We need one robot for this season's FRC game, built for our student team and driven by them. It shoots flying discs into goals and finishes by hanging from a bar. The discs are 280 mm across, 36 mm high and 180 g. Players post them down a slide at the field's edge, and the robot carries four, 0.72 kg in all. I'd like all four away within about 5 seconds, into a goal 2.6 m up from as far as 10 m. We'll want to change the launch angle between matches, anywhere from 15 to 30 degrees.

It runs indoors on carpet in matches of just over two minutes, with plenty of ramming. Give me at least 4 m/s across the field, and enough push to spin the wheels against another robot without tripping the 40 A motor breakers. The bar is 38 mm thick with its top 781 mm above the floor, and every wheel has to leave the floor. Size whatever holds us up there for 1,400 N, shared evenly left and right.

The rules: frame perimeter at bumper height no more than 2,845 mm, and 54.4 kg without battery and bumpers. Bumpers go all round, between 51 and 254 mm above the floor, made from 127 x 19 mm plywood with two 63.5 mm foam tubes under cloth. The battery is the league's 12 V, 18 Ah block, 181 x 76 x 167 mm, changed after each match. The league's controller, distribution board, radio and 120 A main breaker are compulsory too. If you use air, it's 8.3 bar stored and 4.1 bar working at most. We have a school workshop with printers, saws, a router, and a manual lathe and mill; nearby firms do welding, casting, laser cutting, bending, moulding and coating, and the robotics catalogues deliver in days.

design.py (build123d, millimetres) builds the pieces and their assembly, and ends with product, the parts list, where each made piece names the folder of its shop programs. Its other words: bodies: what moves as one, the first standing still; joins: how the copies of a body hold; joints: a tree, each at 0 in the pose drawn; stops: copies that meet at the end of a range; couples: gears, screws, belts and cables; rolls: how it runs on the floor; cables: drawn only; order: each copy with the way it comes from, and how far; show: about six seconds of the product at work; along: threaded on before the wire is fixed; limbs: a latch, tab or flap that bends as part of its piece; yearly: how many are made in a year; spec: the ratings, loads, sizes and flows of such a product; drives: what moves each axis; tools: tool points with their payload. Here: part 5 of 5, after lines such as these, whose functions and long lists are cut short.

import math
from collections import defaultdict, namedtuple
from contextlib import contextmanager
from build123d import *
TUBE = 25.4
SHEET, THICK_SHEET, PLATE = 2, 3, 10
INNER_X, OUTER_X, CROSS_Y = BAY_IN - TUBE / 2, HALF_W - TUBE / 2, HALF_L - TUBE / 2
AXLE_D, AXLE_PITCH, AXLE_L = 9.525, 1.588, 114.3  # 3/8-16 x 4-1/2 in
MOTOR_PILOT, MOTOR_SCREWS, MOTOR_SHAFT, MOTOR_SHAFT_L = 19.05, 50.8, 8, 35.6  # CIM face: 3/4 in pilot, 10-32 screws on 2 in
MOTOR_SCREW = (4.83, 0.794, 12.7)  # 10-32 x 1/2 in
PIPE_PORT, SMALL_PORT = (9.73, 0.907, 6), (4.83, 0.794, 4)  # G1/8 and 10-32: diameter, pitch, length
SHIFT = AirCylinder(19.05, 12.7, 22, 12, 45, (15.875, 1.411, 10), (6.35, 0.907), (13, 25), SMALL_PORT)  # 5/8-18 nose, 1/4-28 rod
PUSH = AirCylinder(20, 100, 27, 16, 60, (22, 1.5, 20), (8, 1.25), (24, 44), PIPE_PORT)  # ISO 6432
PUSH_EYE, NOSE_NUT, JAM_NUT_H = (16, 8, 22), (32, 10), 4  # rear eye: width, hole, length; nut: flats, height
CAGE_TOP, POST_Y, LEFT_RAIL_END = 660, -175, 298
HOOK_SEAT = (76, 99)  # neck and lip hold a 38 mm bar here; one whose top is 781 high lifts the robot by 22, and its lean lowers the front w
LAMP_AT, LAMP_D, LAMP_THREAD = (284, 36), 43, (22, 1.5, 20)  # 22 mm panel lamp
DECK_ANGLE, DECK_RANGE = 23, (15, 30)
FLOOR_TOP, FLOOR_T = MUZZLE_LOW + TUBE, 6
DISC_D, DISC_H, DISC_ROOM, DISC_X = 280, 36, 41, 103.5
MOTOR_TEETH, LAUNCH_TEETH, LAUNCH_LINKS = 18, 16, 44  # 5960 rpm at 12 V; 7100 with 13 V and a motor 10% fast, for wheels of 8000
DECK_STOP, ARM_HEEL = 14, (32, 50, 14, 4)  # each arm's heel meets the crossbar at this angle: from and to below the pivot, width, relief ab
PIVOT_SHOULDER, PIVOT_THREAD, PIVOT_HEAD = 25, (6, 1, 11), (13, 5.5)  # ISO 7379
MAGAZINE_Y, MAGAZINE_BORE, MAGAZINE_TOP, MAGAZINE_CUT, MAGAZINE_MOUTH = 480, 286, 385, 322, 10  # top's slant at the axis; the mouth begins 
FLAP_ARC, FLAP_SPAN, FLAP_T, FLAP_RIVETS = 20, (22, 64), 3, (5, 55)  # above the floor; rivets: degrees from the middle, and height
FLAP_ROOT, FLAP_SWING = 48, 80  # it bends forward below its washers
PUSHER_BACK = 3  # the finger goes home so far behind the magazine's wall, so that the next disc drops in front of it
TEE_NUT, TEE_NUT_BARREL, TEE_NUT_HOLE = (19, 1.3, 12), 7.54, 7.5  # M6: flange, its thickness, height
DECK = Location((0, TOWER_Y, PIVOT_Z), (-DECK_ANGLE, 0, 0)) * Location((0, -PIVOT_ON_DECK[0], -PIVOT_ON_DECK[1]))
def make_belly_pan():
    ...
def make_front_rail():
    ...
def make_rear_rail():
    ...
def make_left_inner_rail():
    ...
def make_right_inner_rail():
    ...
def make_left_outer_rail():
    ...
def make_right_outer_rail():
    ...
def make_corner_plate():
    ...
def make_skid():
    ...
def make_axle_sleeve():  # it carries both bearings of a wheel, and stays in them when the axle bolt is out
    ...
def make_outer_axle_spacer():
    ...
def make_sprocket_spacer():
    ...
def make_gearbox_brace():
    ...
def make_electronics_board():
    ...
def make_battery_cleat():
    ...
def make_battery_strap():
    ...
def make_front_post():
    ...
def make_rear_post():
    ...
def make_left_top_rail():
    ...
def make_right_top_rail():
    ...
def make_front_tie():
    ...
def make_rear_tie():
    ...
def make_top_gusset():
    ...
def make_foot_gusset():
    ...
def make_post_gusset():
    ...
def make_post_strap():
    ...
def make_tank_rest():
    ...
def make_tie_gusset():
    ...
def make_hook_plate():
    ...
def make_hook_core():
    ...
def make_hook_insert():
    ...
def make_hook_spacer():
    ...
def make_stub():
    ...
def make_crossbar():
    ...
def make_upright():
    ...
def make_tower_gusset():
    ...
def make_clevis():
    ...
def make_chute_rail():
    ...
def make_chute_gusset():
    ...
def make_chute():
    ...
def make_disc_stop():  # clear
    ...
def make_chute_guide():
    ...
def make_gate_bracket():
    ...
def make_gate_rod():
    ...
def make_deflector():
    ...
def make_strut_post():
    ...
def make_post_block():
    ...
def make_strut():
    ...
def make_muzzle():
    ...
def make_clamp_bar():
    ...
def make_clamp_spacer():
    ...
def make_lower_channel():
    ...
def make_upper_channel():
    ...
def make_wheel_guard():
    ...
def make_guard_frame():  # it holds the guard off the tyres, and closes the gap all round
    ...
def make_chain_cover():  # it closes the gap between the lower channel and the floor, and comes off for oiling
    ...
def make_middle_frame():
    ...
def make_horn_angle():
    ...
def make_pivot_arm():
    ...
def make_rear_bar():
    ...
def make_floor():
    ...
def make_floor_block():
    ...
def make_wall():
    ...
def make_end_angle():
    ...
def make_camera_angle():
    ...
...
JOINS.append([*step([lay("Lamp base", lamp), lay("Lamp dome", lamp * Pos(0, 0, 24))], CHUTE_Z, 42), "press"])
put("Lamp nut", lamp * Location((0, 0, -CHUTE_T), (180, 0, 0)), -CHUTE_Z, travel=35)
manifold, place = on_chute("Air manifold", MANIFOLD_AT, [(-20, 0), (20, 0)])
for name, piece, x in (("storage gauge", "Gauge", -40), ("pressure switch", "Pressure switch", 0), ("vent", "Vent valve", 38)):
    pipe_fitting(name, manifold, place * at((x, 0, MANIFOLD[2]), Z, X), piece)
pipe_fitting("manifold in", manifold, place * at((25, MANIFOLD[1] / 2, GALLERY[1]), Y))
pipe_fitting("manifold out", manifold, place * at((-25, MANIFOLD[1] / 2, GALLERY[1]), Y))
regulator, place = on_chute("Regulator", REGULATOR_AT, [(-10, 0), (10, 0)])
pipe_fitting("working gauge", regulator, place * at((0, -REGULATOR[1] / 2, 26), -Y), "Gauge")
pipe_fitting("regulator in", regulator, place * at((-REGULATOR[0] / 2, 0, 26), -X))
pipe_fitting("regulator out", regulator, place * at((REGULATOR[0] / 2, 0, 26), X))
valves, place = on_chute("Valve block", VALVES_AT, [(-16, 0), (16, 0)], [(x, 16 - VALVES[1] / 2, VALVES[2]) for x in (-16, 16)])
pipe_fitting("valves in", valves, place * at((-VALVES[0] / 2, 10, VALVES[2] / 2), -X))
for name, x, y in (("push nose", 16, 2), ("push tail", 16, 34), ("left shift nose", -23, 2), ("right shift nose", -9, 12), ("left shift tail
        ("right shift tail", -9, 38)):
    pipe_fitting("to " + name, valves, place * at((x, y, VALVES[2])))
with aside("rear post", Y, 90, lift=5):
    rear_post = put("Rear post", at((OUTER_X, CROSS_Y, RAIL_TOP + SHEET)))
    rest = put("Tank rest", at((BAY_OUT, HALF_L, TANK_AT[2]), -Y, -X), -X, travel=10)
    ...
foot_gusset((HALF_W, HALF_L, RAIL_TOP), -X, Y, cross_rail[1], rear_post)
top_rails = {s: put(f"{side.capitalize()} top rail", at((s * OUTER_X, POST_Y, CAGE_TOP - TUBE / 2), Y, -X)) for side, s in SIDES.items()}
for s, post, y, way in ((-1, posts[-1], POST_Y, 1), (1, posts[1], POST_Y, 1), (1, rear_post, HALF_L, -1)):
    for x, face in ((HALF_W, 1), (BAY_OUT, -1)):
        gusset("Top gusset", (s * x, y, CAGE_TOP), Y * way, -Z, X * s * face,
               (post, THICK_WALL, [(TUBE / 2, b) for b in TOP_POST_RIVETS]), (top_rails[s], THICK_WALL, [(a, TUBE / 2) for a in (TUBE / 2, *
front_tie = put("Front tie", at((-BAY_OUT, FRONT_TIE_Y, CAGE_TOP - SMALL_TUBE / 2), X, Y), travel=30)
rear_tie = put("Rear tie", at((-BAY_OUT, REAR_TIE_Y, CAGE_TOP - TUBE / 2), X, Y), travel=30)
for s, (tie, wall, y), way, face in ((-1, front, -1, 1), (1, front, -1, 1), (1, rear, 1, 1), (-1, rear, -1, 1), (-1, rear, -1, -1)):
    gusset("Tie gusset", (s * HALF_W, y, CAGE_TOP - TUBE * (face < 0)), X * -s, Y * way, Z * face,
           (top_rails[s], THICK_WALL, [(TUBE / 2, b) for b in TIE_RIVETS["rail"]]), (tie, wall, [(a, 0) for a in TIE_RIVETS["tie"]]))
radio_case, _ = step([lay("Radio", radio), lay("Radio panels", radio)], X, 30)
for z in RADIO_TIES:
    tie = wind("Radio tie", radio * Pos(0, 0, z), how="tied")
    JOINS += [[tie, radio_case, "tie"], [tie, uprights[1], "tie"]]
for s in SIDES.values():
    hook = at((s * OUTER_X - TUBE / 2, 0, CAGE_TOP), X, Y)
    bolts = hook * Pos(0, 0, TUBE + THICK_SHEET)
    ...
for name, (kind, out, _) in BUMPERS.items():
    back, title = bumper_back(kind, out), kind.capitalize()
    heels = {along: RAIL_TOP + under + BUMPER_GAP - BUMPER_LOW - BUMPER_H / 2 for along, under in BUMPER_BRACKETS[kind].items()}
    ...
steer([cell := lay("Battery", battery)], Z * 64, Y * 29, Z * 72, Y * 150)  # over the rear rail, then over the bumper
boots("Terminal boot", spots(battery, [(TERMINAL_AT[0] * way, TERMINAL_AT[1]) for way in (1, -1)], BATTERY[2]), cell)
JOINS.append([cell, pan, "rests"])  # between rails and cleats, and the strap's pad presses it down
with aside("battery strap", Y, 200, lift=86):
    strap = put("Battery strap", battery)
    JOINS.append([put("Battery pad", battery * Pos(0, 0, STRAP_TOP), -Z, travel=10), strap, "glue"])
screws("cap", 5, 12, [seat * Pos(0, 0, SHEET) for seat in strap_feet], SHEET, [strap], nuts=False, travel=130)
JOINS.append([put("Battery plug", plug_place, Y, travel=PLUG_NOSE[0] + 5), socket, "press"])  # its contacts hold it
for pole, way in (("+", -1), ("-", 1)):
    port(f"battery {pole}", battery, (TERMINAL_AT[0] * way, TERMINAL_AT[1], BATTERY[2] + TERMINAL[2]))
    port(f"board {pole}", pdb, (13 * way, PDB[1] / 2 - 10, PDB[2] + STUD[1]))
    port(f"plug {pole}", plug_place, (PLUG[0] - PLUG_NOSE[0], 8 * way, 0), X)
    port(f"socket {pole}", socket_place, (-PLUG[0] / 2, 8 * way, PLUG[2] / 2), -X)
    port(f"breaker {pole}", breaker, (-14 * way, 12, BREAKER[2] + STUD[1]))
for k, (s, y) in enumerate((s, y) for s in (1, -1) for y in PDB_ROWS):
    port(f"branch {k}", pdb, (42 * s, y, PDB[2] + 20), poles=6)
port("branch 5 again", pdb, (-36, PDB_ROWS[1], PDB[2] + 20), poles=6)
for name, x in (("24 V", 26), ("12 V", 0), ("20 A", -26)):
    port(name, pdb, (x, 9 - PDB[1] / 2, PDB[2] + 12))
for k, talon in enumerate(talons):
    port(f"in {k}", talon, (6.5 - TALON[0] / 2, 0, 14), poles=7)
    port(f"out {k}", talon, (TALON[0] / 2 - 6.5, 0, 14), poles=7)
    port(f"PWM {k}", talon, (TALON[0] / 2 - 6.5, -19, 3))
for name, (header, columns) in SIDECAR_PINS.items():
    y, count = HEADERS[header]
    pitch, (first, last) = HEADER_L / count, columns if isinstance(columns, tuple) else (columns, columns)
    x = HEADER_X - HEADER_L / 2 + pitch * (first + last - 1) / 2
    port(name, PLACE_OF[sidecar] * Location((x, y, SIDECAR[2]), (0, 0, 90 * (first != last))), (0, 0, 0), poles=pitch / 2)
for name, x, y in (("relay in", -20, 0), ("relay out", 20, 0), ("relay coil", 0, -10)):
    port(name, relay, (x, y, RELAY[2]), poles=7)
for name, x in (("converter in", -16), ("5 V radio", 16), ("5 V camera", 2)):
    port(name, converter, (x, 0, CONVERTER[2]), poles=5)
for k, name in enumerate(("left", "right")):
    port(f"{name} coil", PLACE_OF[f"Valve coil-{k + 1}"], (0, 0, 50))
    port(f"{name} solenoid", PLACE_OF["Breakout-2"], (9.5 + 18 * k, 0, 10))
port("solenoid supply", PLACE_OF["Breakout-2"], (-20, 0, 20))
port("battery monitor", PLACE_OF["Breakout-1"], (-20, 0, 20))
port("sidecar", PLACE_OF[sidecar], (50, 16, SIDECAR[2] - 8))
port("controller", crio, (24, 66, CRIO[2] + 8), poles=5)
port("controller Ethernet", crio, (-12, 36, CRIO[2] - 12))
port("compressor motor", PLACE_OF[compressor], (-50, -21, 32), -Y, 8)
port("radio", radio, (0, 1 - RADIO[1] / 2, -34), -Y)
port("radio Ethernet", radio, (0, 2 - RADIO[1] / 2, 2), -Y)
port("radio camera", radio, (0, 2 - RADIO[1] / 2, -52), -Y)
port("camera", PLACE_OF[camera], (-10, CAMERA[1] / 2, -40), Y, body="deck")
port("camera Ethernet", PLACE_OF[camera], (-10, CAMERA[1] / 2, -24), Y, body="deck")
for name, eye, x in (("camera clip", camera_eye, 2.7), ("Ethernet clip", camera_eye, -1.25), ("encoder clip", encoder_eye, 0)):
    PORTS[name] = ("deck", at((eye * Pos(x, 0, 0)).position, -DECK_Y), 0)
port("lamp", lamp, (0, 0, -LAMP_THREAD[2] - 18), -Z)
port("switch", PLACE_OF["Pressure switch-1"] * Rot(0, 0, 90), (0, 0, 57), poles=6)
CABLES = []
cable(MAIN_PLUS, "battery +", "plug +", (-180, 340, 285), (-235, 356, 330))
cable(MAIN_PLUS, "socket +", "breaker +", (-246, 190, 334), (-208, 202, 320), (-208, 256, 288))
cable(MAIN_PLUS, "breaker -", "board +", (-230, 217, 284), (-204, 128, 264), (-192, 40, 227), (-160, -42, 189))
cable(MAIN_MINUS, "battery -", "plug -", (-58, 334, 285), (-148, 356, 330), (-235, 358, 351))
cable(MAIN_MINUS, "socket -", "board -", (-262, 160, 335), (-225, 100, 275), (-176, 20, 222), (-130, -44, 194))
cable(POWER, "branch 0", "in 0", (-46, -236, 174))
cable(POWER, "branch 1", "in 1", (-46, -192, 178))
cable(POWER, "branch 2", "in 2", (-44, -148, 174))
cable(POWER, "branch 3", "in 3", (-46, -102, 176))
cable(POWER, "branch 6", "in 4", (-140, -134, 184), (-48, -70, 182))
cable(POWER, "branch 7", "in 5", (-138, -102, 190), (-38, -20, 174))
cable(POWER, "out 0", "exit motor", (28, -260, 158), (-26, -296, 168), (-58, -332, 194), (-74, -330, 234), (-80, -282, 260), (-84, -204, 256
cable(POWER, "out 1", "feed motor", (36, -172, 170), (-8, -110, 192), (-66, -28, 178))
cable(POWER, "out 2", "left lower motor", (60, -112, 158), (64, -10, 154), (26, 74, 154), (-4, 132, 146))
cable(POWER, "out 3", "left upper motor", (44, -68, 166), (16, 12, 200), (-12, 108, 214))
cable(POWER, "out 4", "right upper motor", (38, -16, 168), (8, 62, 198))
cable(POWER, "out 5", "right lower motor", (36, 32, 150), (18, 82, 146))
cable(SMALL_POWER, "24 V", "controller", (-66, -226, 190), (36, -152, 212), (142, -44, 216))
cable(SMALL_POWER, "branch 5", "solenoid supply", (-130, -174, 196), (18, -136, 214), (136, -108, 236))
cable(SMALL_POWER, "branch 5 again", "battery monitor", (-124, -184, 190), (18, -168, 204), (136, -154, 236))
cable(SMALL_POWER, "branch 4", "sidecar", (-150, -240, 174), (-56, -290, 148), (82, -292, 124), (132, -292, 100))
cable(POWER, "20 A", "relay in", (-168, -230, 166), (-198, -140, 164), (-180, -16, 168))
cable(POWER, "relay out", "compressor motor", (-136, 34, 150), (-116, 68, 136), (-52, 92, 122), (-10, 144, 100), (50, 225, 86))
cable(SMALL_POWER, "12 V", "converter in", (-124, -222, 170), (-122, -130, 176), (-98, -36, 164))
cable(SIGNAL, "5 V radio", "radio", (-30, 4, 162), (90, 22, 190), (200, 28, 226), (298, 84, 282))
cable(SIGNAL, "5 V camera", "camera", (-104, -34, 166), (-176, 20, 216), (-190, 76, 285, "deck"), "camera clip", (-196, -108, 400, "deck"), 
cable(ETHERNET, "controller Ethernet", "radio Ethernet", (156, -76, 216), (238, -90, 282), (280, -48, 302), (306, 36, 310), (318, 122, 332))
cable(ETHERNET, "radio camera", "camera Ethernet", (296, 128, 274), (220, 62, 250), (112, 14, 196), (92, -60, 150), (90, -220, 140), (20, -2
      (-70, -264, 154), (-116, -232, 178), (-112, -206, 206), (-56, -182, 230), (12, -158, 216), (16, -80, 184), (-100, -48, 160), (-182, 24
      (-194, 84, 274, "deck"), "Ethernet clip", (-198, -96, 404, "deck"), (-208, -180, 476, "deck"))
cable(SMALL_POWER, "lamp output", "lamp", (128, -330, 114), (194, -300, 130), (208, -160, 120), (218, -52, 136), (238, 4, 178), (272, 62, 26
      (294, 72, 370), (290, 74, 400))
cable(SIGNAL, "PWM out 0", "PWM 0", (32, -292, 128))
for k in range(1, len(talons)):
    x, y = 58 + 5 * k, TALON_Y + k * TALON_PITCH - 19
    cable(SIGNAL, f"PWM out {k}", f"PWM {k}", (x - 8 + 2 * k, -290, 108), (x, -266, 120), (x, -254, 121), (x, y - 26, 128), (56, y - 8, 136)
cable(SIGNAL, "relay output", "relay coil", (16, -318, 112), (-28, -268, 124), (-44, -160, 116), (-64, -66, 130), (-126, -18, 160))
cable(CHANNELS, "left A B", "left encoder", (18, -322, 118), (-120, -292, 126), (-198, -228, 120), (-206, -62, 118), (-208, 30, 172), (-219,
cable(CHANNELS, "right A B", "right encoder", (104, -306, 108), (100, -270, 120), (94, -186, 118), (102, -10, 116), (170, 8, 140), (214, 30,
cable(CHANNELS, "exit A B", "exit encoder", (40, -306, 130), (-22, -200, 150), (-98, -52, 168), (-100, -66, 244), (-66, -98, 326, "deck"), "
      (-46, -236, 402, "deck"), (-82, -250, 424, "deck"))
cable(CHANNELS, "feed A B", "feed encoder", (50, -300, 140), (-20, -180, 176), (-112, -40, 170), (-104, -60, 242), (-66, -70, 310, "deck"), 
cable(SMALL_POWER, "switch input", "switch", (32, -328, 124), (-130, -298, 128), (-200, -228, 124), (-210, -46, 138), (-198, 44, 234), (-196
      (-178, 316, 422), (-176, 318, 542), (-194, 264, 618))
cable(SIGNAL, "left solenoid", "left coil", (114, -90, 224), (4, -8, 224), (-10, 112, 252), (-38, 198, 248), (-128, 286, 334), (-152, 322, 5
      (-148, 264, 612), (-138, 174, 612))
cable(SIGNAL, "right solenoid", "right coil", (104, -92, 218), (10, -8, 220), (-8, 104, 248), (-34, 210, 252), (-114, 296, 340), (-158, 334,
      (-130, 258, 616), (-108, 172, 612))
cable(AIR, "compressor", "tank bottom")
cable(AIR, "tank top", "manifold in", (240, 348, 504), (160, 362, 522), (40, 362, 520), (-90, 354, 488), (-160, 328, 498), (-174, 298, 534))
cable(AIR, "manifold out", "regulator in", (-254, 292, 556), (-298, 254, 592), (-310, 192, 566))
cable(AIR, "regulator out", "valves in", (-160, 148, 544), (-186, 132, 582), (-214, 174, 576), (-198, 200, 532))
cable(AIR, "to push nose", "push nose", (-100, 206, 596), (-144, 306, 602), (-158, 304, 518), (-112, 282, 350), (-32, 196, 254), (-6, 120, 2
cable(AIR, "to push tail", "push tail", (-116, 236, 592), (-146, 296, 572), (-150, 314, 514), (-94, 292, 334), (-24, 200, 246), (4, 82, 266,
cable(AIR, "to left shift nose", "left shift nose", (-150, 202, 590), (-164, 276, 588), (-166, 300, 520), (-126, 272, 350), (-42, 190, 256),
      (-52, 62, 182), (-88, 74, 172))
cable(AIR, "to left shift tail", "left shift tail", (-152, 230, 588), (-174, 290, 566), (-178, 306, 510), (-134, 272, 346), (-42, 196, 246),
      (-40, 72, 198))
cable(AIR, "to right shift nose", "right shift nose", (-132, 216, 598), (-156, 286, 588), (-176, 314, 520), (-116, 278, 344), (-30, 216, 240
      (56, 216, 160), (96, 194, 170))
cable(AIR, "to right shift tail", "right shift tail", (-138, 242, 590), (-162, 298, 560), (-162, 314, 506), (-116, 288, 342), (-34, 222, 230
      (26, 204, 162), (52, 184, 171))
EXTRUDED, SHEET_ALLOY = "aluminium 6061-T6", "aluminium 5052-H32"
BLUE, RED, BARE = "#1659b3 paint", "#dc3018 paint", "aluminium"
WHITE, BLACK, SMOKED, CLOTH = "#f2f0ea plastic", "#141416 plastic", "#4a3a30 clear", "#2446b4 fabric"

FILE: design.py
MADE = [
    (EXTRUDED, BLUE, "Front rail, Rear rail, Rear post, Rear tie, Left inner rail, Right inner rail, Left outer rail, Right outer rail, Front post, Left top rail, Right top rail, Front tie, Post strap, "
                     "Muzzle, Clamp bar, Middle frame, Pivot arm, Rear bar, Floor block"),
    (EXTRUDED, RED, "Upright, End angle, Tower gusset, Chute gusset"),
    (EXTRUDED, "#141416 paint", "Camera angle"),
    (EXTRUDED, BARE, "Belly pan, Corner plate, Axle sleeve, Outer axle spacer, Sprocket spacer, Battery cleat, Top gusset, Foot gusset, Post gusset, Tie gusset, "
                     "Hook plate, Hook spacer, Stub, Crossbar, Clevis, Chute rail, Deflector, Strut post, Post block, Strut, Tank rest, Clamp spacer, Launch hub, "
                     "Lower shaft spacer, Upper shaft spacer, Magazine clip, Horn angle, Bumper bracket"),
    ("aluminium 7075-T6", BARE, "Launch shaft"),
    (SHEET_ALLOY, BLUE, "Gearbox brace"),
    (SHEET_ALLOY, RED, "Lower channel, Upper channel, Wall"),
    (SHEET_ALLOY, BARE, "Battery strap, Chute guide, Gate bracket"),
    ("HDPE", WHITE, "Electronics board, Hook core, Guard frame"),
    ("acetal (POM)", WHITE, "Top guide, Pusher, Skid"),
    ("ABS", WHITE, "Hook insert"),
    ("acetal (POM)", "#efe6c4 plastic", "Gate rod"),
    ("PC", SMOKED, "Chute"),
    ("PC", "clear", "Floor, Wheel guard, Chain cover, Disc stop"),
    ("rubber", "black rubber", "Grip strip, Disc flap"),
    ("plywood", "plywood", "End board, Side board"),
    ("foam", "#2a62c8 foam", "End foam, Side foam"),
    ("fabric", CLOTH, "End cover, Side cover, Bumper end"),
]


def thread(male, d, pitch, start, end, x=0):
    return {"male": male, "d": d, "pitch": pitch, "from": [x, 0, start], "to": [x, 0, end]}


STEEL, PIPE = "zinc steel", [thread(True, *PIPE_PORT[:2], 0, -PIPE_PORT[2])]
CIM, SHIFTER = "CIM motor 12 V 337 W", "two-speed dog-shift gearbox, 10.67 and 4.17 to 1"
ROD = {size: [thread(True, *size.rod, *size.thread)] for size in (SHIFT, PUSH)}
NOSE = {size: [thread(True, *size.nose[:2], 0, size.nose[2])] for size in (SHIFT, PUSH)}
MOTOR_THREAD = [thread(True, *MOTOR_SCREW[:2], 0, -MOTOR_SCREW[2])]
BOUGHT = {  # what it is sold as: its pieces, each with material, finish, grams and threads
    "open-end blind rivet 4 x 8, aluminium": {"Rivet": ("aluminium", BARE, 0.7)},
    "open-end blind rivet 4 x 10, aluminium": {"Long rivet": ("aluminium", BARE, 0.8)},
    "countersunk blind rivet 4 x 10, aluminium, ISO 15978": {name: ("aluminium", BARE, 0.6) for name in SUNK_RIVETS.values()},
    "steel blind rivet 4.8 x 8, shear 2900 N": {"Short steel rivet": (STEEL, STEEL, 2.1)},
    "steel blind rivet 4.8 x 10, shear 2900 N": {"Steel rivet": (STEEL, STEEL, 2.3), "Long steel rivet": (STEEL, STEEL, 2.3)},
    **{f"blind rivet nut M{d}, reduced head, steel": {f"Rivet nut M{d}": (STEEL, STEEL, grams,
            [thread(False, d, PITCH[d], RIVET_NUTS[d].thread - RIVET_NUTS[d].behind, -RIVET_NUTS[d].behind)])} for d,
            grams in ((3, 0.7), (4, 1.1), (5, 1.6), (8, 5.5))},
    "tee nut M6 x 12, four prongs, steel": {"Tee nut": ("mild steel", STEEL, 4.4, [thread(False, 6, PITCH[6], TEE_NUT[1] - TEE_NUT[2], TEE_NUT[1])])},
    "shaft circlip 1/2 in, groove 11.9 x 1": {"Circlip": ("spring steel", "blackened steel", 0.5)},
    "shoulder screw 8 x 25, M6, ISO 7379": {"Pivot screw": ("steel", "blackened steel", 17,
            [thread(True, *PIVOT_THREAD[:2], -PIVOT_SHOULDER, -PIVOT_SHOULDER - PIVOT_THREAD[2])])},
    "nylon P-clip 8 mm, 10 wide, M4": {"Cable clip 8": ("PA6", BLACK, 0.8)},
    "nylon P-clip 5 mm, 10 wide, M4": {"Cable clip 5": ("PA6", BLACK, 0.6)},
    "rubber grommet for a 52 mm hole in a 5 mm panel": {"Grommet": ("rubber", "black rubber", 10)},
    "self-adhesive foam pad 20 x 60 x 6": {"Battery pad": ("foam", "black rubber", 2)},
    "staple 53/8, crown 11.4 x leg 8, fine wire": {"Staple": (STEEL, STEEL, 0.09)},
    "large washer M4, 12 mm": {"Washer M4": (STEEL, STEEL, 0.8)},
    "large washer M5, 15 mm": {"Washer M5": (STEEL, STEEL, 1.2)},
    "large washer M6, 18 mm": {"Washer M6": (STEEL, STEEL, 2.8)},
    "spring lock washer M6, DIN 127 B": {"Spring washer": ("spring steel", STEEL, 0.8)},
    "socket cap screw 3/8-16 x 4-1/2 in": {"Axle bolt": ("steel", "blackened steel", 70, [thread(True, AXLE_D, AXLE_PITCH, 38 - AXLE_L, -AXLE_L)])},
    "nylon-insert nut 3/8-16": {"Axle nut": (STEEL, STEEL, 8, [thread(False, AXLE_D, AXLE_PITCH, 0, 11.5)])},
    "socket cap screw 10-32 x 1/2 in": {"Motor screw": ("steel", "blackened steel", 3, MOTOR_THREAD)},
    "hexagon bolt 10-32 x 1/2 in": {"Motor bolt": (STEEL, STEEL, 3, MOTOR_THREAD)},
    "parallel key 2 x 2 x 12": {"Motor key": ("steel", "steel", 0.4)},
    "parallel key 1/8 in x 14": {"Output key": ("steel", "steel", 1.1)},
    "flanged bronze bush 8 x 10 x 10": {"Pivot bush": ("sintered bronze", "bronze", 3)},
    "ball bearing R8, 1/2 x 1-1/8 in": {"Wheel bearing outer": ("steel", "steel", 14), "Wheel bearing inner": ("steel", "steel", 7)},
    "flanged ball bearing FR8, 1/2 x 1-1/8 in": {"Launch bearing outer": ("steel", "steel", 15), "Launch bearing inner": ("steel", "steel", 7)},
    "flanged ball bearing FR8 with 1/2 in hexagon bore": {"Hexagon bearing outer": ("steel", "steel", 15), "Hexagon bearing inner": ("steel", "steel", 7)},
    "traction wheel 6 in with rough-top tread": {"Traction wheel": ("PC", BLACK, 250), "Tread": ("rubber", "#cbbd9f rubber", 100)},
    "dual omni wheel 6 in": {"Omni wheel": ("PC", BLACK, 380), "Omni rollers": ("rubber", "#c4c0b4 rubber", 130)},
    "balanced launcher wheel 6 in with solid rubber tyre, 8000 rpm": {"Launch wheel": ("aluminium", BARE, 150), "Launch tyre": ("rubber", "#a9adb0 rubber", 380)},
    "plate sprocket ANSI 35, 27 teeth": {"Wheel sprocket": ("aluminium", BARE, 50)},
    "double sprocket ANSI 35, 12 teeth, 1/2 in keyed bore": {"Output sprocket": ("steel", "steel", 75)},
    f"sprocket ANSI 25, {MOTOR_TEETH} teeth, 8 mm keyed bore": {"Motor sprocket": ("steel", "steel", 48)},
    f"sprocket ANSI 25, {LAUNCH_TEETH} teeth, 1/2 in hexagon bore": {"Launch sprocket": ("steel", "steel", 36)},
    "roller chain ANSI 35, 82 links with connecting link": {"Front chain": ("steel", "blackened steel", 250)},
    "roller chain ANSI 35, 54 links with connecting link": {"Middle chain": ("steel", "blackened steel", 165), "Rear chain": ("steel", "blackened steel", 165)},
    f"roller chain ANSI 25, {LAUNCH_LINKS} links, riveted endless": {"Launch chain": ("steel", "steel", 38)},
    CIM: {"Motor can": ("steel", "#101012 paint", 560), "Motor rear cap": ("aluminium", BARE, 60), "Motor armature": ("steel", "steel", 570),
          "Motor front cap": ("aluminium", BARE, 80, [thread(False, *MOTOR_SCREW[:2], 0, -12, way * MOTOR_SCREWS / 2) for way in (1, -1)])},
    "pinion 20 DP, 12 teeth, 8 mm keyed bore": {"Pinion": ("steel", "steel", 18)},
    "push-on retaining ring 8 mm": {"Push-on ring": ("spring steel", "blackened steel", 0.4)},
    SHIFTER: {"Gearbox motor plate": ("aluminium", BARE, 290), "Gearbox output plate": ("aluminium", BARE, 300), "Gearbox spacer": ("aluminium", BARE, 7),
              "Output shaft": ("steel", "steel", 90), "Cluster gear": ("steel", "steel", 220), "High gear": ("steel", "steel", 70), "Low gear": ("steel", "steel", 140),
              "Dog": ("steel", "steel", 45), "Shift coupler": ("aluminium", BARE, 9, [thread(False, *SHIFT.rod, 0, 11.5)]),
              "Gearbox bearing outer": ("steel", "steel", 15), "Gearbox bearing inner": ("steel", "steel", 7)},
    "quadrature encoder 5 V, 250 lines, 1/2 in bore": {"Encoder": ("PC", BLACK, 10), "Encoder disc": ("acetal (POM)", BLACK, 1)},
    "air cylinder 3/4 in bore x 1/2 in stroke, double-acting": {"Shift cylinder": ("stainless steel", "stainless steel", 60, NOSE[SHIFT]),
            "Shift rod": ("stainless steel", "chrome", 20, ROD[SHIFT])},
    "round air cylinder 20 x 100, ISO 6432, double-acting": {"Push cylinder": ("stainless steel", "stainless steel", 172, NOSE[PUSH]),
            "Push rod": ("stainless steel", "chrome", 85, ROD[PUSH])},
    "cylinder nut M22 x 1.5": {"Nose nut": (STEEL, STEEL, 40, [thread(False, *PUSH.nose[:2], 0, NOSE_NUT[1])])},

    "push-in fitting 10-32 for 1/4 in tube": {"Cylinder fitting": ("brass", "nickel", 6, [thread(True, *SMALL_PORT[:2], 0, -SMALL_PORT[2])])},
    "push-in fitting G1/8 for 1/4 in tube": {"Air fitting": ("brass", "nickel", 10, PIPE)},
    "push-in swivel elbow G1/8 for 1/4 in tube": {"Air elbow": ("brass", "nickel", 16, PIPE)},
    "pressure gauge 40 mm, 11 bar, G1/8": {"Gauge": ("steel", WHITE, 55, PIPE)},
    "pressure switch 6.5 to 8.3 bar, G1/8": {"Pressure switch": ("brass", BLACK, 60, PIPE)},
    "vent plug valve G1/8": {"Vent valve": ("brass", "brass", 45, PIPE)},
    "relief valve 8.6 bar, G1/8": {"Relief valve": ("brass", "brass", 30, PIPE)},
    "air manifold, five G1/8 ports": {"Air manifold": ("aluminium", BARE, 95)},
    "pressure regulator 0 to 4.1 bar, G1/8": {"Regulator": ("zinc", BLACK, 150)},
    "two 5/2 solenoid valves on a base, 12 V 1 W": {"Valve block": ("aluminium", "#e4e4de paint", 260), "Valve coil": ("PA6", BLACK, 55)},
    "air tank 0.57 l, 8.6 bar": {"Air tank": ("PP", WHITE, 290)},
    "spring clip for 64 mm tank": {"Tank clip": ("PA6", BLACK, 14)},
    "air compressor 12 V 120 W, 8.3 bar, with check valve": {"Compressor": ("aluminium", "#8c9096 paint", 1090)},
    "cRIO four-slot controller 24 V 20 W": {"Controller": ("aluminium", "#5d7fa6 paint", 640)},
    "32-channel digital module for the cRIO": {"Digital module": ("aluminium", "#8d98a4 paint", 150)},
    "eight-channel module for the cRIO": {"I/O module": ("aluminium", "#8d98a4 paint", 140)},
    "breakout board for a cRIO module": {"Breakout": ("FR4", "#1f5fc0 plastic", 25)},
    "digital I/O and lamp driver board (sidecar) 12 V 5 W": {"Sidecar": ("ABS", "#6f7276 plastic", 120)},
    "ribbon cable, 37 ways, with plugs": {"Ribbon cable": ("PVC", WHITE, 70)},
    "power distribution board 12 V 120 A with 24 V and 12 V converters and a fused 20 A output": {"Distribution board": ("ABS", "#2b2c30 plastic", 730)},
    "self-resetting breaker 12 V, 40 A or 20 A": {"Branch breaker": ("PA6", BLACK, 12)},
    "motor controller 12 V 60 A, 100 A peak": {"Motor controller": ("aluminium", "#3a3c40 paint", 95)},
    "relay module 12 V 20 A": {"Relay": ("ABS", "#ee6a1c plastic", 50)},
    "converter 12 V to 5 V 25 W": {"Converter": ("ABS", BLACK, 60)},
    "main breaker 12 V 120 A with stop button": {"Main breaker": ("PA6", BLACK, 110), "Stop button": ("PA6", "#d01818 plastic", 2)},
    "sealed lead battery 12 V 18 Ah": {"Battery": ("ABS", "#2c2d30 plastic", 5900)},
    "insulating boot for a battery terminal, 6 AWG": {"Terminal boot": ("rubber", "black rubber", 3)},
    "insulating boot for an M6 stud, 6 AWG": {"Stud boot": ("rubber", "black rubber", 2)},
    "battery connector SB50, 120 A": {"Battery socket": ("PC", "#c81e1e plastic", 45)},
    "battery connector SB50, 120 A, on the battery's leads": {"Battery plug": ("PC", "#c81e1e plastic", 45)},
    "wireless bridge 5 V 5 W": {"Radio": ("ABS", WHITE, 230), "Radio panels": ("ABS", BLACK, 20)},
    "nylon cable tie 4.8 x 370": {"Radio tie": ("PA6", BLACK, 2)},
    "amber signal lamp 12 V 2 W, 22 mm panel mount": {"Lamp base": ("PA6", BLACK, 55, [thread(True, *LAMP_THREAD[:2], 0, -LAMP_THREAD[2])]),
            "Lamp dome": ("PC", "#f08a10 plastic", 15)},
    "panel nut M22 x 1.5": {"Lamp nut": ("PA6", BLACK, 3, [thread(False, *LAMP_THREAD[:2], 0, 7)])},
    "network camera 5 V 3 W": {"Camera": ("ABS", BLACK, 95)},
    "moulded pail 5 US gal with three ribs, cut down": {"Magazine": ("HDPE", "#e0341a plastic", 285)},
    "flying disc 11 in, 180 g": {"Disc": ("HDPE", "#2a55c0 plastic", 180)},
}
PIECES = {name: {"folder": name.lower().replace(" ", "_"), "material": material, "finish": finish} for material, finish, names in MADE for name in names.split(", ")}
PIECES |= {name: {"bought": standard, "finish": STEEL} for name, standard in {**FASTENERS, "Jam nut": f"ISO4035 M{PUSH.rod[0]}"}.items()}
for sold_as, parts in BOUGHT.items():
    for name, (material, finish, grams, *threads) in parts.items():
        PIECES[name] = {"bought": sold_as, "material": material, "finish": finish, "grams": grams}
        if threads := sum(threads, THREADS[name]):
            PIECES[name]["threads"] = threads
PIECES["Disc"]["prop"] = True
for name in (*RIVETS.values(), *SUNK_RIVETS.values(), *(f"Rivet nut M{d}" for d in RIVET_NUTS)):
    PIECES[name]["set"] = True
BODIES = defaultdict(list)
for copy, body in BODY_OF.items():
    BODIES[body].append(copy)


def mouth(name):
    return numbers((PORTS[name][1] * Pos(0, 0, -3)).position)


def copies(piece, shape):
    return [place * shape for place in PLACES[piece]]


if __name__ == "__main__":
    assembly = Compound(children=[
        *copies("Belly pan", make_belly_pan()),  # Belly pan
        *copies("Front rail", make_front_rail()),  # Front rail
        *copies("Rear rail", make_rear_rail()),  # Rear rail
        *copies("Left inner rail", make_left_inner_rail()),  # Left inner rail
        *copies("Right inner rail", make_right_inner_rail()),  # Right inner rail
        *copies("Left outer rail", make_left_outer_rail()),  # Left outer rail
        *copies("Right outer rail", make_right_outer_rail()),  # Right outer rail
        *copies("Corner plate", make_corner_plate()),  # Corner plate
        *copies("Post gusset", make_post_gusset()),  # Post gusset
        *copies("Skid", make_skid()),  # Skid
        *copies("Sprocket spacer", make_sprocket_spacer()),  # Sprocket spacer
        *copies("Axle sleeve", make_axle_sleeve()),  # Axle sleeve
        *copies("Outer axle spacer", make_outer_axle_spacer()),  # Outer axle spacer
        *copies("Gearbox brace", make_gearbox_brace()),  # Gearbox brace
        *copies("Battery cleat", make_battery_cleat()),  # Battery cleat
        *copies("Electronics board", make_electronics_board()),  # Electronics board
        *copies("Stub", make_stub()),  # Stub
        *copies("Foot gusset", make_foot_gusset()),  # Foot gusset
        *copies("Crossbar", make_crossbar()),  # Crossbar
        *copies("Clevis", make_clevis()),  # Clevis
        *copies("Upright", make_upright()),  # Upright
        *copies("Tower gusset", make_tower_gusset()),  # Tower gusset
        *copies("Post block", make_post_block()),  # Post block
        *copies("Strut post", make_strut_post()),  # Strut post
        *copies("Lower channel", make_lower_channel()),  # Lower channel
        *copies("Middle frame", make_middle_frame()),  # Middle frame
        *copies("Horn angle", make_horn_angle()),  # Horn angle
        *copies("Pusher", make_pusher()),  # Pusher
        *copies("Rear bar", make_rear_bar()),  # Rear bar
        *copies("Pivot arm", make_pivot_arm()),  # Pivot arm
        *copies("Floor", make_floor()),  # Floor
        *copies("Launch shaft", make_launch_shaft()),  # Launch shaft
        *copies("Launch hub", make_launch_hub()),  # Launch hub
        *copies("Upper channel", make_upper_channel()),  # Upper channel
        *copies("Top guide", make_top_guide()),  # Top guide
        *copies("Guard frame", make_guard_frame()),  # Guard frame
        *copies("Lower shaft spacer", make_lower_shaft_spacer()),  # Lower shaft spacer
        *copies("Upper shaft spacer", make_upper_shaft_spacer()),  # Upper shaft spacer
        *copies("Wheel guard", make_wheel_guard()),  # Wheel guard
        *copies("Chain cover", make_chain_cover()),  # Chain cover
        *copies("Muzzle", make_muzzle()),  # Muzzle
        *copies("Clamp bar", make_clamp_bar()),  # Clamp bar
        *copies("End angle", make_end_angle()),  # End angle
        *copies("Camera angle", make_camera_angle()),  # Camera angle
        *copies("Floor block", make_floor_block()),  # Floor block
        *copies("Clamp spacer", make_clamp_spacer()),  # Clamp spacer
        *copies("Wall", make_wall()),  # Wall
        *copies("Grip strip", make_grip_strip()),  # Grip strip
        *copies("Magazine", make_magazine()),  # Magazine
        *copies("Disc flap", make_disc_flap()),  # Disc flap
        *copies("Magazine clip", make_magazine_clip()),  # Magazine clip
        *copies("Strut", make_strut()),  # Strut
        *copies("Chute rail", make_chute_rail()),  # Chute rail
        *copies("Chute gusset", make_chute_gusset()),  # Chute gusset
        *copies("Chute", make_chute()),  # Chute
        *copies("Disc stop", make_disc_stop()),  # Disc stop
        *copies("Chute guide", make_chute_guide()),  # Chute guide
        *copies("Gate bracket", make_gate_bracket()),  # Gate bracket
        *copies("Gate rod", make_gate_rod()),  # Gate rod
        *copies("Deflector", make_deflector()),  # Deflector
        *copies("Front post", make_front_post()),  # Front post
        *copies("Post strap", make_post_strap()),  # Post strap
        *copies("Rear post", make_rear_post()),  # Rear post
        *copies("Tank rest", make_tank_rest()),  # Tank rest
        *copies("Left top rail", make_left_top_rail()),  # Left top rail
        *copies("Right top rail", make_right_top_rail()),  # Right top rail
        *copies("Top gusset", make_top_gusset()),  # Top gusset
        *copies("Front tie", make_front_tie()),  # Front tie
        *copies("Rear tie", make_rear_tie()),  # Rear tie
        *copies("Tie gusset", make_tie_gusset()),  # Tie gusset
        *copies("Hook plate", make_hook_plate()),  # Hook plate
        *copies("Hook core", make_hook_core()),  # Hook core
        *copies("Hook spacer", make_hook_spacer()),  # Hook spacer
        *copies("Hook insert", make_hook_insert()),  # Hook insert
        *copies("End board", make_end_board()),  # End board
        *copies("End foam", make_end_foam()),  # End foam
        *copies("End cover", make_end_cover()),  # End cover
        *copies("Bumper end", make_bumper_end()),  # Bumper end
        *copies("Bumper bracket", make_bumper_bracket()),  # Bumper bracket
        *copies("Side board", make_side_board()),  # Side board
        *copies("Side foam", make_side_foam()),  # Side foam
        *copies("Side cover", make_side_cover()),  # Side cover
        *copies("Battery strap", make_battery_strap()),  # Battery strap
        *copies("Steel rivet", make_rivet(4.8, 5)),  # Steel rivet
        *copies("Gearbox motor plate", make_gearbox_motor_plate()),  # Gearbox motor plate
        *copies("Gearbox output plate", make_gearbox_output_plate()),  # Gearbox output plate
        *copies("Gearbox spacer", make_gearbox_spacer()),  # Gearbox spacer
        *copies("Output shaft", make_output_shaft()),  # Output shaft
        *copies("Cluster gear", make_cluster_gear()),  # Cluster gear
        *copies("High gear", make_high_gear()),  # High gear
        *copies("Low gear", make_low_gear()),  # Low gear
        *copies("Dog", make_dog()),  # Dog
        *copies("Shift coupler", make_shift_coupler()),  # Shift coupler
        *copies("Gearbox bearing outer", make_flanged_bearing_outer()),  # Gearbox bearing outer
        *copies("Gearbox bearing inner", make_flanged_bearing_inner()),  # Gearbox bearing inner
        *copies("Button screw M5x60", make_button_screw(5, 60)),  # Button screw M5x60
        *copies("Motor can", make_motor_can()),  # Motor can
        *copies("Motor front cap", make_motor_front_cap()),  # Motor front cap
        *copies("Motor rear cap", make_motor_rear_cap()),  # Motor rear cap
        *copies("Motor armature", make_motor_armature()),  # Motor armature
        *copies("Motor key", make_motor_key()),  # Motor key
        *copies("Pinion", make_pinion()),  # Pinion
        *copies("Push-on ring", make_push_on_ring()),  # Push-on ring
        *copies("Motor screw", make_motor_screw()),  # Motor screw
        *copies("Shift cylinder", make_shift_cylinder()),  # Shift cylinder
        *copies("Shift rod", make_shift_rod()),  # Shift rod
        *copies("Cylinder fitting", make_cylinder_fitting()),  # Cylinder fitting
        *copies("Encoder", make_encoder()),  # Encoder
        *copies("Encoder disc", make_encoder_disc()),  # Encoder disc
        *copies("Button screw M3x6", make_button_screw(3, 6)),  # Button screw M3x6
        *copies("Output key", make_output_key()),  # Output key
        *copies("Output sprocket", make_output_sprocket()),  # Output sprocket
        *copies("Set screw M4x5", make_set_screw(4, 5)),  # Set screw M4x5
        *copies("Button screw M6x20", make_button_screw(6, 20)),  # Button screw M6x20
        *copies("Locknut M6", make_locknut(6)),  # Locknut M6
        *copies("Omni wheel", make_omni_wheel()),  # Omni wheel
        *copies("Omni rollers", make_omni_rollers()),  # Omni rollers
        *copies("Wheel bearing outer", make_wheel_bearing_outer()),  # Wheel bearing outer
        *copies("Wheel bearing inner", make_wheel_bearing_inner()),  # Wheel bearing inner
        *copies("Wheel sprocket", make_wheel_sprocket()),  # Wheel sprocket
        *copies("Cap screw M5x55", make_cap_screw(5, 55)),  # Cap screw M5x55
        *copies("Locknut M5", make_locknut(5)),  # Locknut M5
        *copies("Axle bolt", make_axle_bolt()),  # Axle bolt
        *copies("Axle nut", make_axle_nut()),  # Axle nut
        *copies("Traction wheel", make_traction_wheel()),  # Traction wheel
        *copies("Tread", make_tread()),  # Tread
        *copies("Cap screw M5x70", make_cap_screw(5, 70)),  # Cap screw M5x70
        *copies("Middle chain", make_middle_chain()),  # Middle chain
        *copies("Rear chain", make_rear_chain()),  # Rear chain
        *copies("Front chain", make_front_chain()),  # Front chain
        *copies("Rivet", make_rivet(4, 5)),  # Rivet
        *copies("Compressor", make_compressor()),  # Compressor
        *copies("Cap screw M4x12", make_cap_screw(4, 12)),  # Cap screw M4x12
        *copies("Locknut M4", make_locknut(4)),  # Locknut M4
        *copies("Relief valve", make_relief_valve()),  # Relief valve
        *copies("Air fitting", make_air_fitting()),  # Air fitting
        *copies("Sidecar", make_sidecar()),  # Sidecar
        *copies("Rivet nut M5", make_rivet_nut(5)),  # Rivet nut M5
        *copies("Button screw M5x16", make_button_screw(5, 16)),  # Button screw M5x16
        *copies("Controller", make_controller()),  # Controller
        *copies("Tapping screw 2.9x9.5", make_tapping_screw(2.9, 9.5)),  # Tapping screw 2.9x9.5
        *copies("Digital module", make_digital_module()),  # Digital module
        *copies("I/O module", make_io_module()),  # I/O module
        *copies("Breakout", make_breakout()),  # Breakout
        *copies("Ribbon cable", make_ribbon_cable()),  # Ribbon cable
        *copies("Distribution board", make_distribution_board()),  # Distribution board
        *copies("Tapping screw 2.9x22", make_tapping_screw(2.9, 22)),  # Tapping screw 2.9x22
        *copies("Branch breaker", make_branch_breaker()),  # Branch breaker
        *copies("Motor controller", make_motor_controller()),  # Motor controller
        *copies("Relay", make_relay()),  # Relay
        *copies("Converter", make_converter()),  # Converter
        *copies("Cap screw M8x12", make_cap_screw(8, 12)),  # Cap screw M8x12
        *copies("Main breaker", make_main_breaker()),  # Main breaker
        *copies("Stop button", make_stop_button()),  # Stop button
        *copies("Cap screw M5x16", make_cap_screw(5, 16)),  # Cap screw M5x16
        *copies("Short steel rivet", make_rivet(4.8, 3.5)),  # Short steel rivet
        *copies("Rivet nut M3", make_rivet_nut(3)),  # Rivet nut M3
        *copies("Battery socket", make_battery_socket()),  # Battery socket
        *copies("Cap screw M3x25", make_cap_screw(3, 25)),  # Cap screw M3x25
        *copies("Button screw M6x35", make_button_screw(6, 35)),  # Button screw M6x35
        *copies("Cap screw M5x12", make_cap_screw(5, 12)),  # Cap screw M5x12
        *copies("Button screw M4x20", make_button_screw(4, 20)),  # Button screw M4x20
        *copies("Push cylinder", make_push_cylinder()),  # Push cylinder
        *copies("Push rod", make_push_rod()),  # Push rod
        *copies("Nose nut", make_nose_nut()),  # Nose nut
        *copies("Jam nut", make_jam_nut()),  # Jam nut
        *copies("Pivot bush", make_pivot_bush()),  # Pivot bush
        *copies("Cap screw M5x20", make_cap_screw(5, 20)),  # Cap screw M5x20
        *copies("Washer M5", make_washer("Washer M5")),  # Washer M5
        *copies("Hex bolt M5x25", make_hex_bolt(5, 25)),  # Hex bolt M5x25
        *copies("Button screw M5x12", make_button_screw(5, 12)),  # Button screw M5x12
        *copies("Motor bolt", make_motor_bolt()),  # Motor bolt
        *copies("Motor sprocket", make_motor_sprocket()),  # Motor sprocket
        *copies("Set screw M4x8", make_set_screw(4, 8)),  # Set screw M4x8
        *copies("Launch bearing outer", make_flanged_bearing_outer()),  # Launch bearing outer
        *copies("Launch bearing inner", make_flanged_bearing_inner()),  # Launch bearing inner
        *copies("Launch sprocket", make_launch_sprocket()),  # Launch sprocket
        *copies("Launch wheel", make_launch_wheel()),  # Launch wheel
        *copies("Launch tyre", make_launch_tyre()),  # Launch tyre
        *copies("Launch chain", make_launch_chain()),  # Launch chain
        *copies("Button screw M4x12", make_button_screw(4, 12)),  # Button screw M4x12
        *copies("Button screw M4x30", make_button_screw(4, 30)),  # Button screw M4x30
        *copies("Cable clip 8", make_cable_clip(8)),  # Cable clip 8
        *copies("Cable clip 5", make_cable_clip(5)),  # Cable clip 5
        *copies("Hexagon bearing outer", make_hexagon_bearing_outer()),  # Hexagon bearing outer
        *copies("Hexagon bearing inner", make_hexagon_bearing_inner()),  # Hexagon bearing inner
        *copies("Washer M4", make_washer("Washer M4")),  # Washer M4
        *copies("Countersunk rivet", make_countersunk_rivet(5)),  # Countersunk rivet
        *copies("Long countersunk rivet", make_countersunk_rivet(6)),  # Long countersunk rivet
        *copies("Countersunk screw M5x16", make_countersunk_screw(5, 16)),  # Countersunk screw M5x16
        *copies("Washer M6", make_washer("Washer M6")),  # Washer M6
        *copies("Hex bolt M6x25", make_hex_bolt(6, 25)),  # Hex bolt M6x25
        *copies("Hex bolt M6x30", make_hex_bolt(6, 30)),  # Hex bolt M6x30
        *copies("Hex bolt M6x16", make_hex_bolt(6, 16)),  # Hex bolt M6x16
        *copies("Camera", make_camera()),  # Camera
        *copies("Disc", make_disc()),  # Disc
        *copies("Button screw M4x16", make_button_screw(4, 16)),  # Button screw M4x16
        *copies("Pivot screw", make_pivot_screw()),  # Pivot screw
        *copies("Spring washer", make_washer("Spring washer")),  # Spring washer
        *copies("Cap screw M6x30", make_cap_screw(6, 30)),  # Cap screw M6x30
        *copies("Rivet nut M4", make_rivet_nut(4)),  # Rivet nut M4
        *copies("Grommet", make_grommet()),  # Grommet
        *copies("Long rivet", make_rivet(4, 6.5)),  # Long rivet
        *copies("Tapping screw 3.5x9.5", make_tapping_screw(3.5, 9.5)),  # Tapping screw 3.5x9.5
        *copies("Lamp base", make_lamp_base()),  # Lamp base
        *copies("Lamp dome", make_lamp_dome()),  # Lamp dome
        *copies("Lamp nut", make_lamp_nut()),  # Lamp nut
        *copies("Air manifold", make_air_manifold()),  # Air manifold
        *copies("Gauge", make_gauge()),  # Gauge
        *copies("Pressure switch", make_pressure_switch()),  # Pressure switch
        *copies("Vent valve", make_vent_valve()),  # Vent valve
        *copies("Regulator", make_regulator()),  # Regulator
        *copies("Valve block", make_valve_block()),  # Valve block
        *copies("Valve coil", make_valve_coil()),  # Valve coil
        *copies("Long steel rivet", make_rivet(4.8, 6)),  # Long steel rivet
        *copies("Tank clip", make_tank_clip()),  # Tank clip
        *copies("Air tank", make_air_tank()),  # Air tank
        *copies("Radio", make_radio()),  # Radio
        *copies("Radio panels", make_radio_panels()),  # Radio panels
        *copies("Radio tie", make_radio_tie()),  # Radio tie
        *copies("Hex bolt M5x40", make_hex_bolt(5, 40)),  # Hex bolt M5x40
        *copies("Rivet nut M8", make_rivet_nut(8)),  # Rivet nut M8
        *copies("Cap screw M8x25", make_cap_screw(8, 25)),  # Cap screw M8x25
        *copies("Circlip", make_circlip()),  # Circlip

        *copies("Air elbow", make_air_elbow()),  # Air elbow
        *copies("Stud boot", make_stud_boot()),  # Stud boot
        *copies("Terminal boot", make_terminal_boot()),  # Terminal boot
        *copies("Staple", make_staple()),  # Staple
        *copies("Tee nut", make_tee_nut()),  # Tee nut
        *copies("Countersunk screw M6x25", make_countersunk_screw(6, 25)),  # Countersunk screw M6x25
        *copies("Button screw M8x20", make_button_screw(8, 20)),  # Button screw M8x20
        *copies("Battery", make_battery()),  # Battery
        *copies("Battery pad", make_battery_pad()),  # Battery pad
        *copies("Battery plug", make_battery_plug()),  # Battery plug
    ])

product = {
    "name": "FRC disc-shooting robot",
    "yearly": 1,
    "pieces": PIECES,
    "bodies": dict(BODIES),
    "joins": JOINS,
    "joints": JOINTS,
    "stops": [{"joint": "deck", "at": DECK_STOP - DECK_ANGLE, "between": [arms[0], crossbar]}],
    "limbs": [{"name": "flap", "of": flap, "box": [[-MAGAZINE_BORE / 2, -MAGAZINE_BORE, 0], [MAGAZINE_BORE / 2, 0, FLAP_ROOT]],
            "at": numbers((centre * Pos(0, -MAGAZINE_BORE / 2 - SHEET - FLAP_T, FLAP_ROOT)).position), "axis": [-1, 0, 0], "range": [0, FLAP_SWING]}],
    "couples": COUPLES,
    "drives": DRIVES,
    "rolls": {"along": [0, -1, 0], "wheels": ROLLING},
    "tools": [{"on": "Magazine-1", "at": numbers((DECK * Pos(DISC_X, MAGAZINE_Y, FLOOR_TOP + 2 * DISC_H)).position), "payload_kg": 0.72}],
    # 12 V: lead battery, 18 Ah, through its plug and the 120 A main breaker, whose red button stops everything, to the distribution board; 6 AWG.
    #   Branches 0 to 3, 6 and 7: 40 A breaker, 10 AWG, motor controller (60 A, 100 A peak), then the exit, feed and four drive motors.
    #   The controllers brake their motors by shorting them; each takes its PWM from the sidecar, PWM outputs 1 to 6.
    #   Fused 20 A output: relay, switched by the sidecar's relay output, then the compressor, 10 A. Input 8 reads the pressure switch.
    #   Branch 4, 20 A: sidecar. It drives the signal lamp from its lamp output, feeds the four encoders with 5 V, and reads both channels of each:
    #   left drive on inputs 1 and 2, exit wheel on 3 and 4, feed wheel on 5 and 6, right drive on 13 and 14.
    #   Branch 5, 20 A: solenoid breakout, which switches the coils of the shift valve and the pusher valve, 0.1 A each;
    #   and the analogue breakout, which reads the battery's voltage.
    # 24 V, 1.5 A: from the distribution board to the controller, which reaches the sidecar by the ribbon cable.
    # 5 V, 5 A: converter on the regulated 12 V output, to the radio and the camera. Ethernet joins both controller and camera to the radio.
    # Air: 8.3 bar in tank and manifold, 4.1 bar behind the regulator.
    "cables": CABLES,
    "order": ORDER,
    "show": [
        {"move": {"left shifter": SHIFT.stroke, "right shifter": SHIFT.stroke}, "seconds": 0.4},
        {"move": {"left shifter": 0, "right shifter": 0}, "seconds": 0.4},
        {"move": {"roll": 400}, "seconds": 1.8},
        {"move": {"feed wheel": -720, "exit wheel": -900}, "seconds": 1},
        {"move": {"feed wheel": -936, "exit wheel": -1170, "pusher": 30, "disc": 30 - PUSHER_BACK, "flap": FLAP_SWING}, "seconds": 0.24, "steady": True},
        {"move": {"feed wheel": -1440, "exit wheel": -1800, "pusher": PUSH.stroke, "disc": PUSH.stroke - PUSHER_BACK}, "seconds": 0.56, "steady": True},
        {"move": {"feed wheel": -2160, "exit wheel": -2700, "disc": MAGAZINE_Y + DISC_D}, "seconds": 0.8, "steady": True},
        {"move": {"feed wheel": -2880, "exit wheel": -3600, "pusher": 0, "flap": 0}, "seconds": 0.8},
    ],
    "spec": {
        "grams": 56000,
        "volts": 12,
        "flows": [{"of": "air", "bar": 8.3, "in": mouth(inlet), "out": mouth(outlet), "bore": 2} for inlet,
                outlet in (("tank bottom", "tank top"), ("manifold in", "manifold out"))],
        "loads": [{"on": f"Hook plate-{k}", "newtons": 350, "way": [0, 0, 1], "at": [s * OUTER_X + way * (TUBE + THICK_SHEET) / 2, HOOK_SEAT[0],
                CAGE_TOP + HOOK_SEAT[1]]}
                  for k, (s, way) in enumerate(((-1, 1), (-1, -1), (1, 1), (1, -1)), 1)],
    },
}
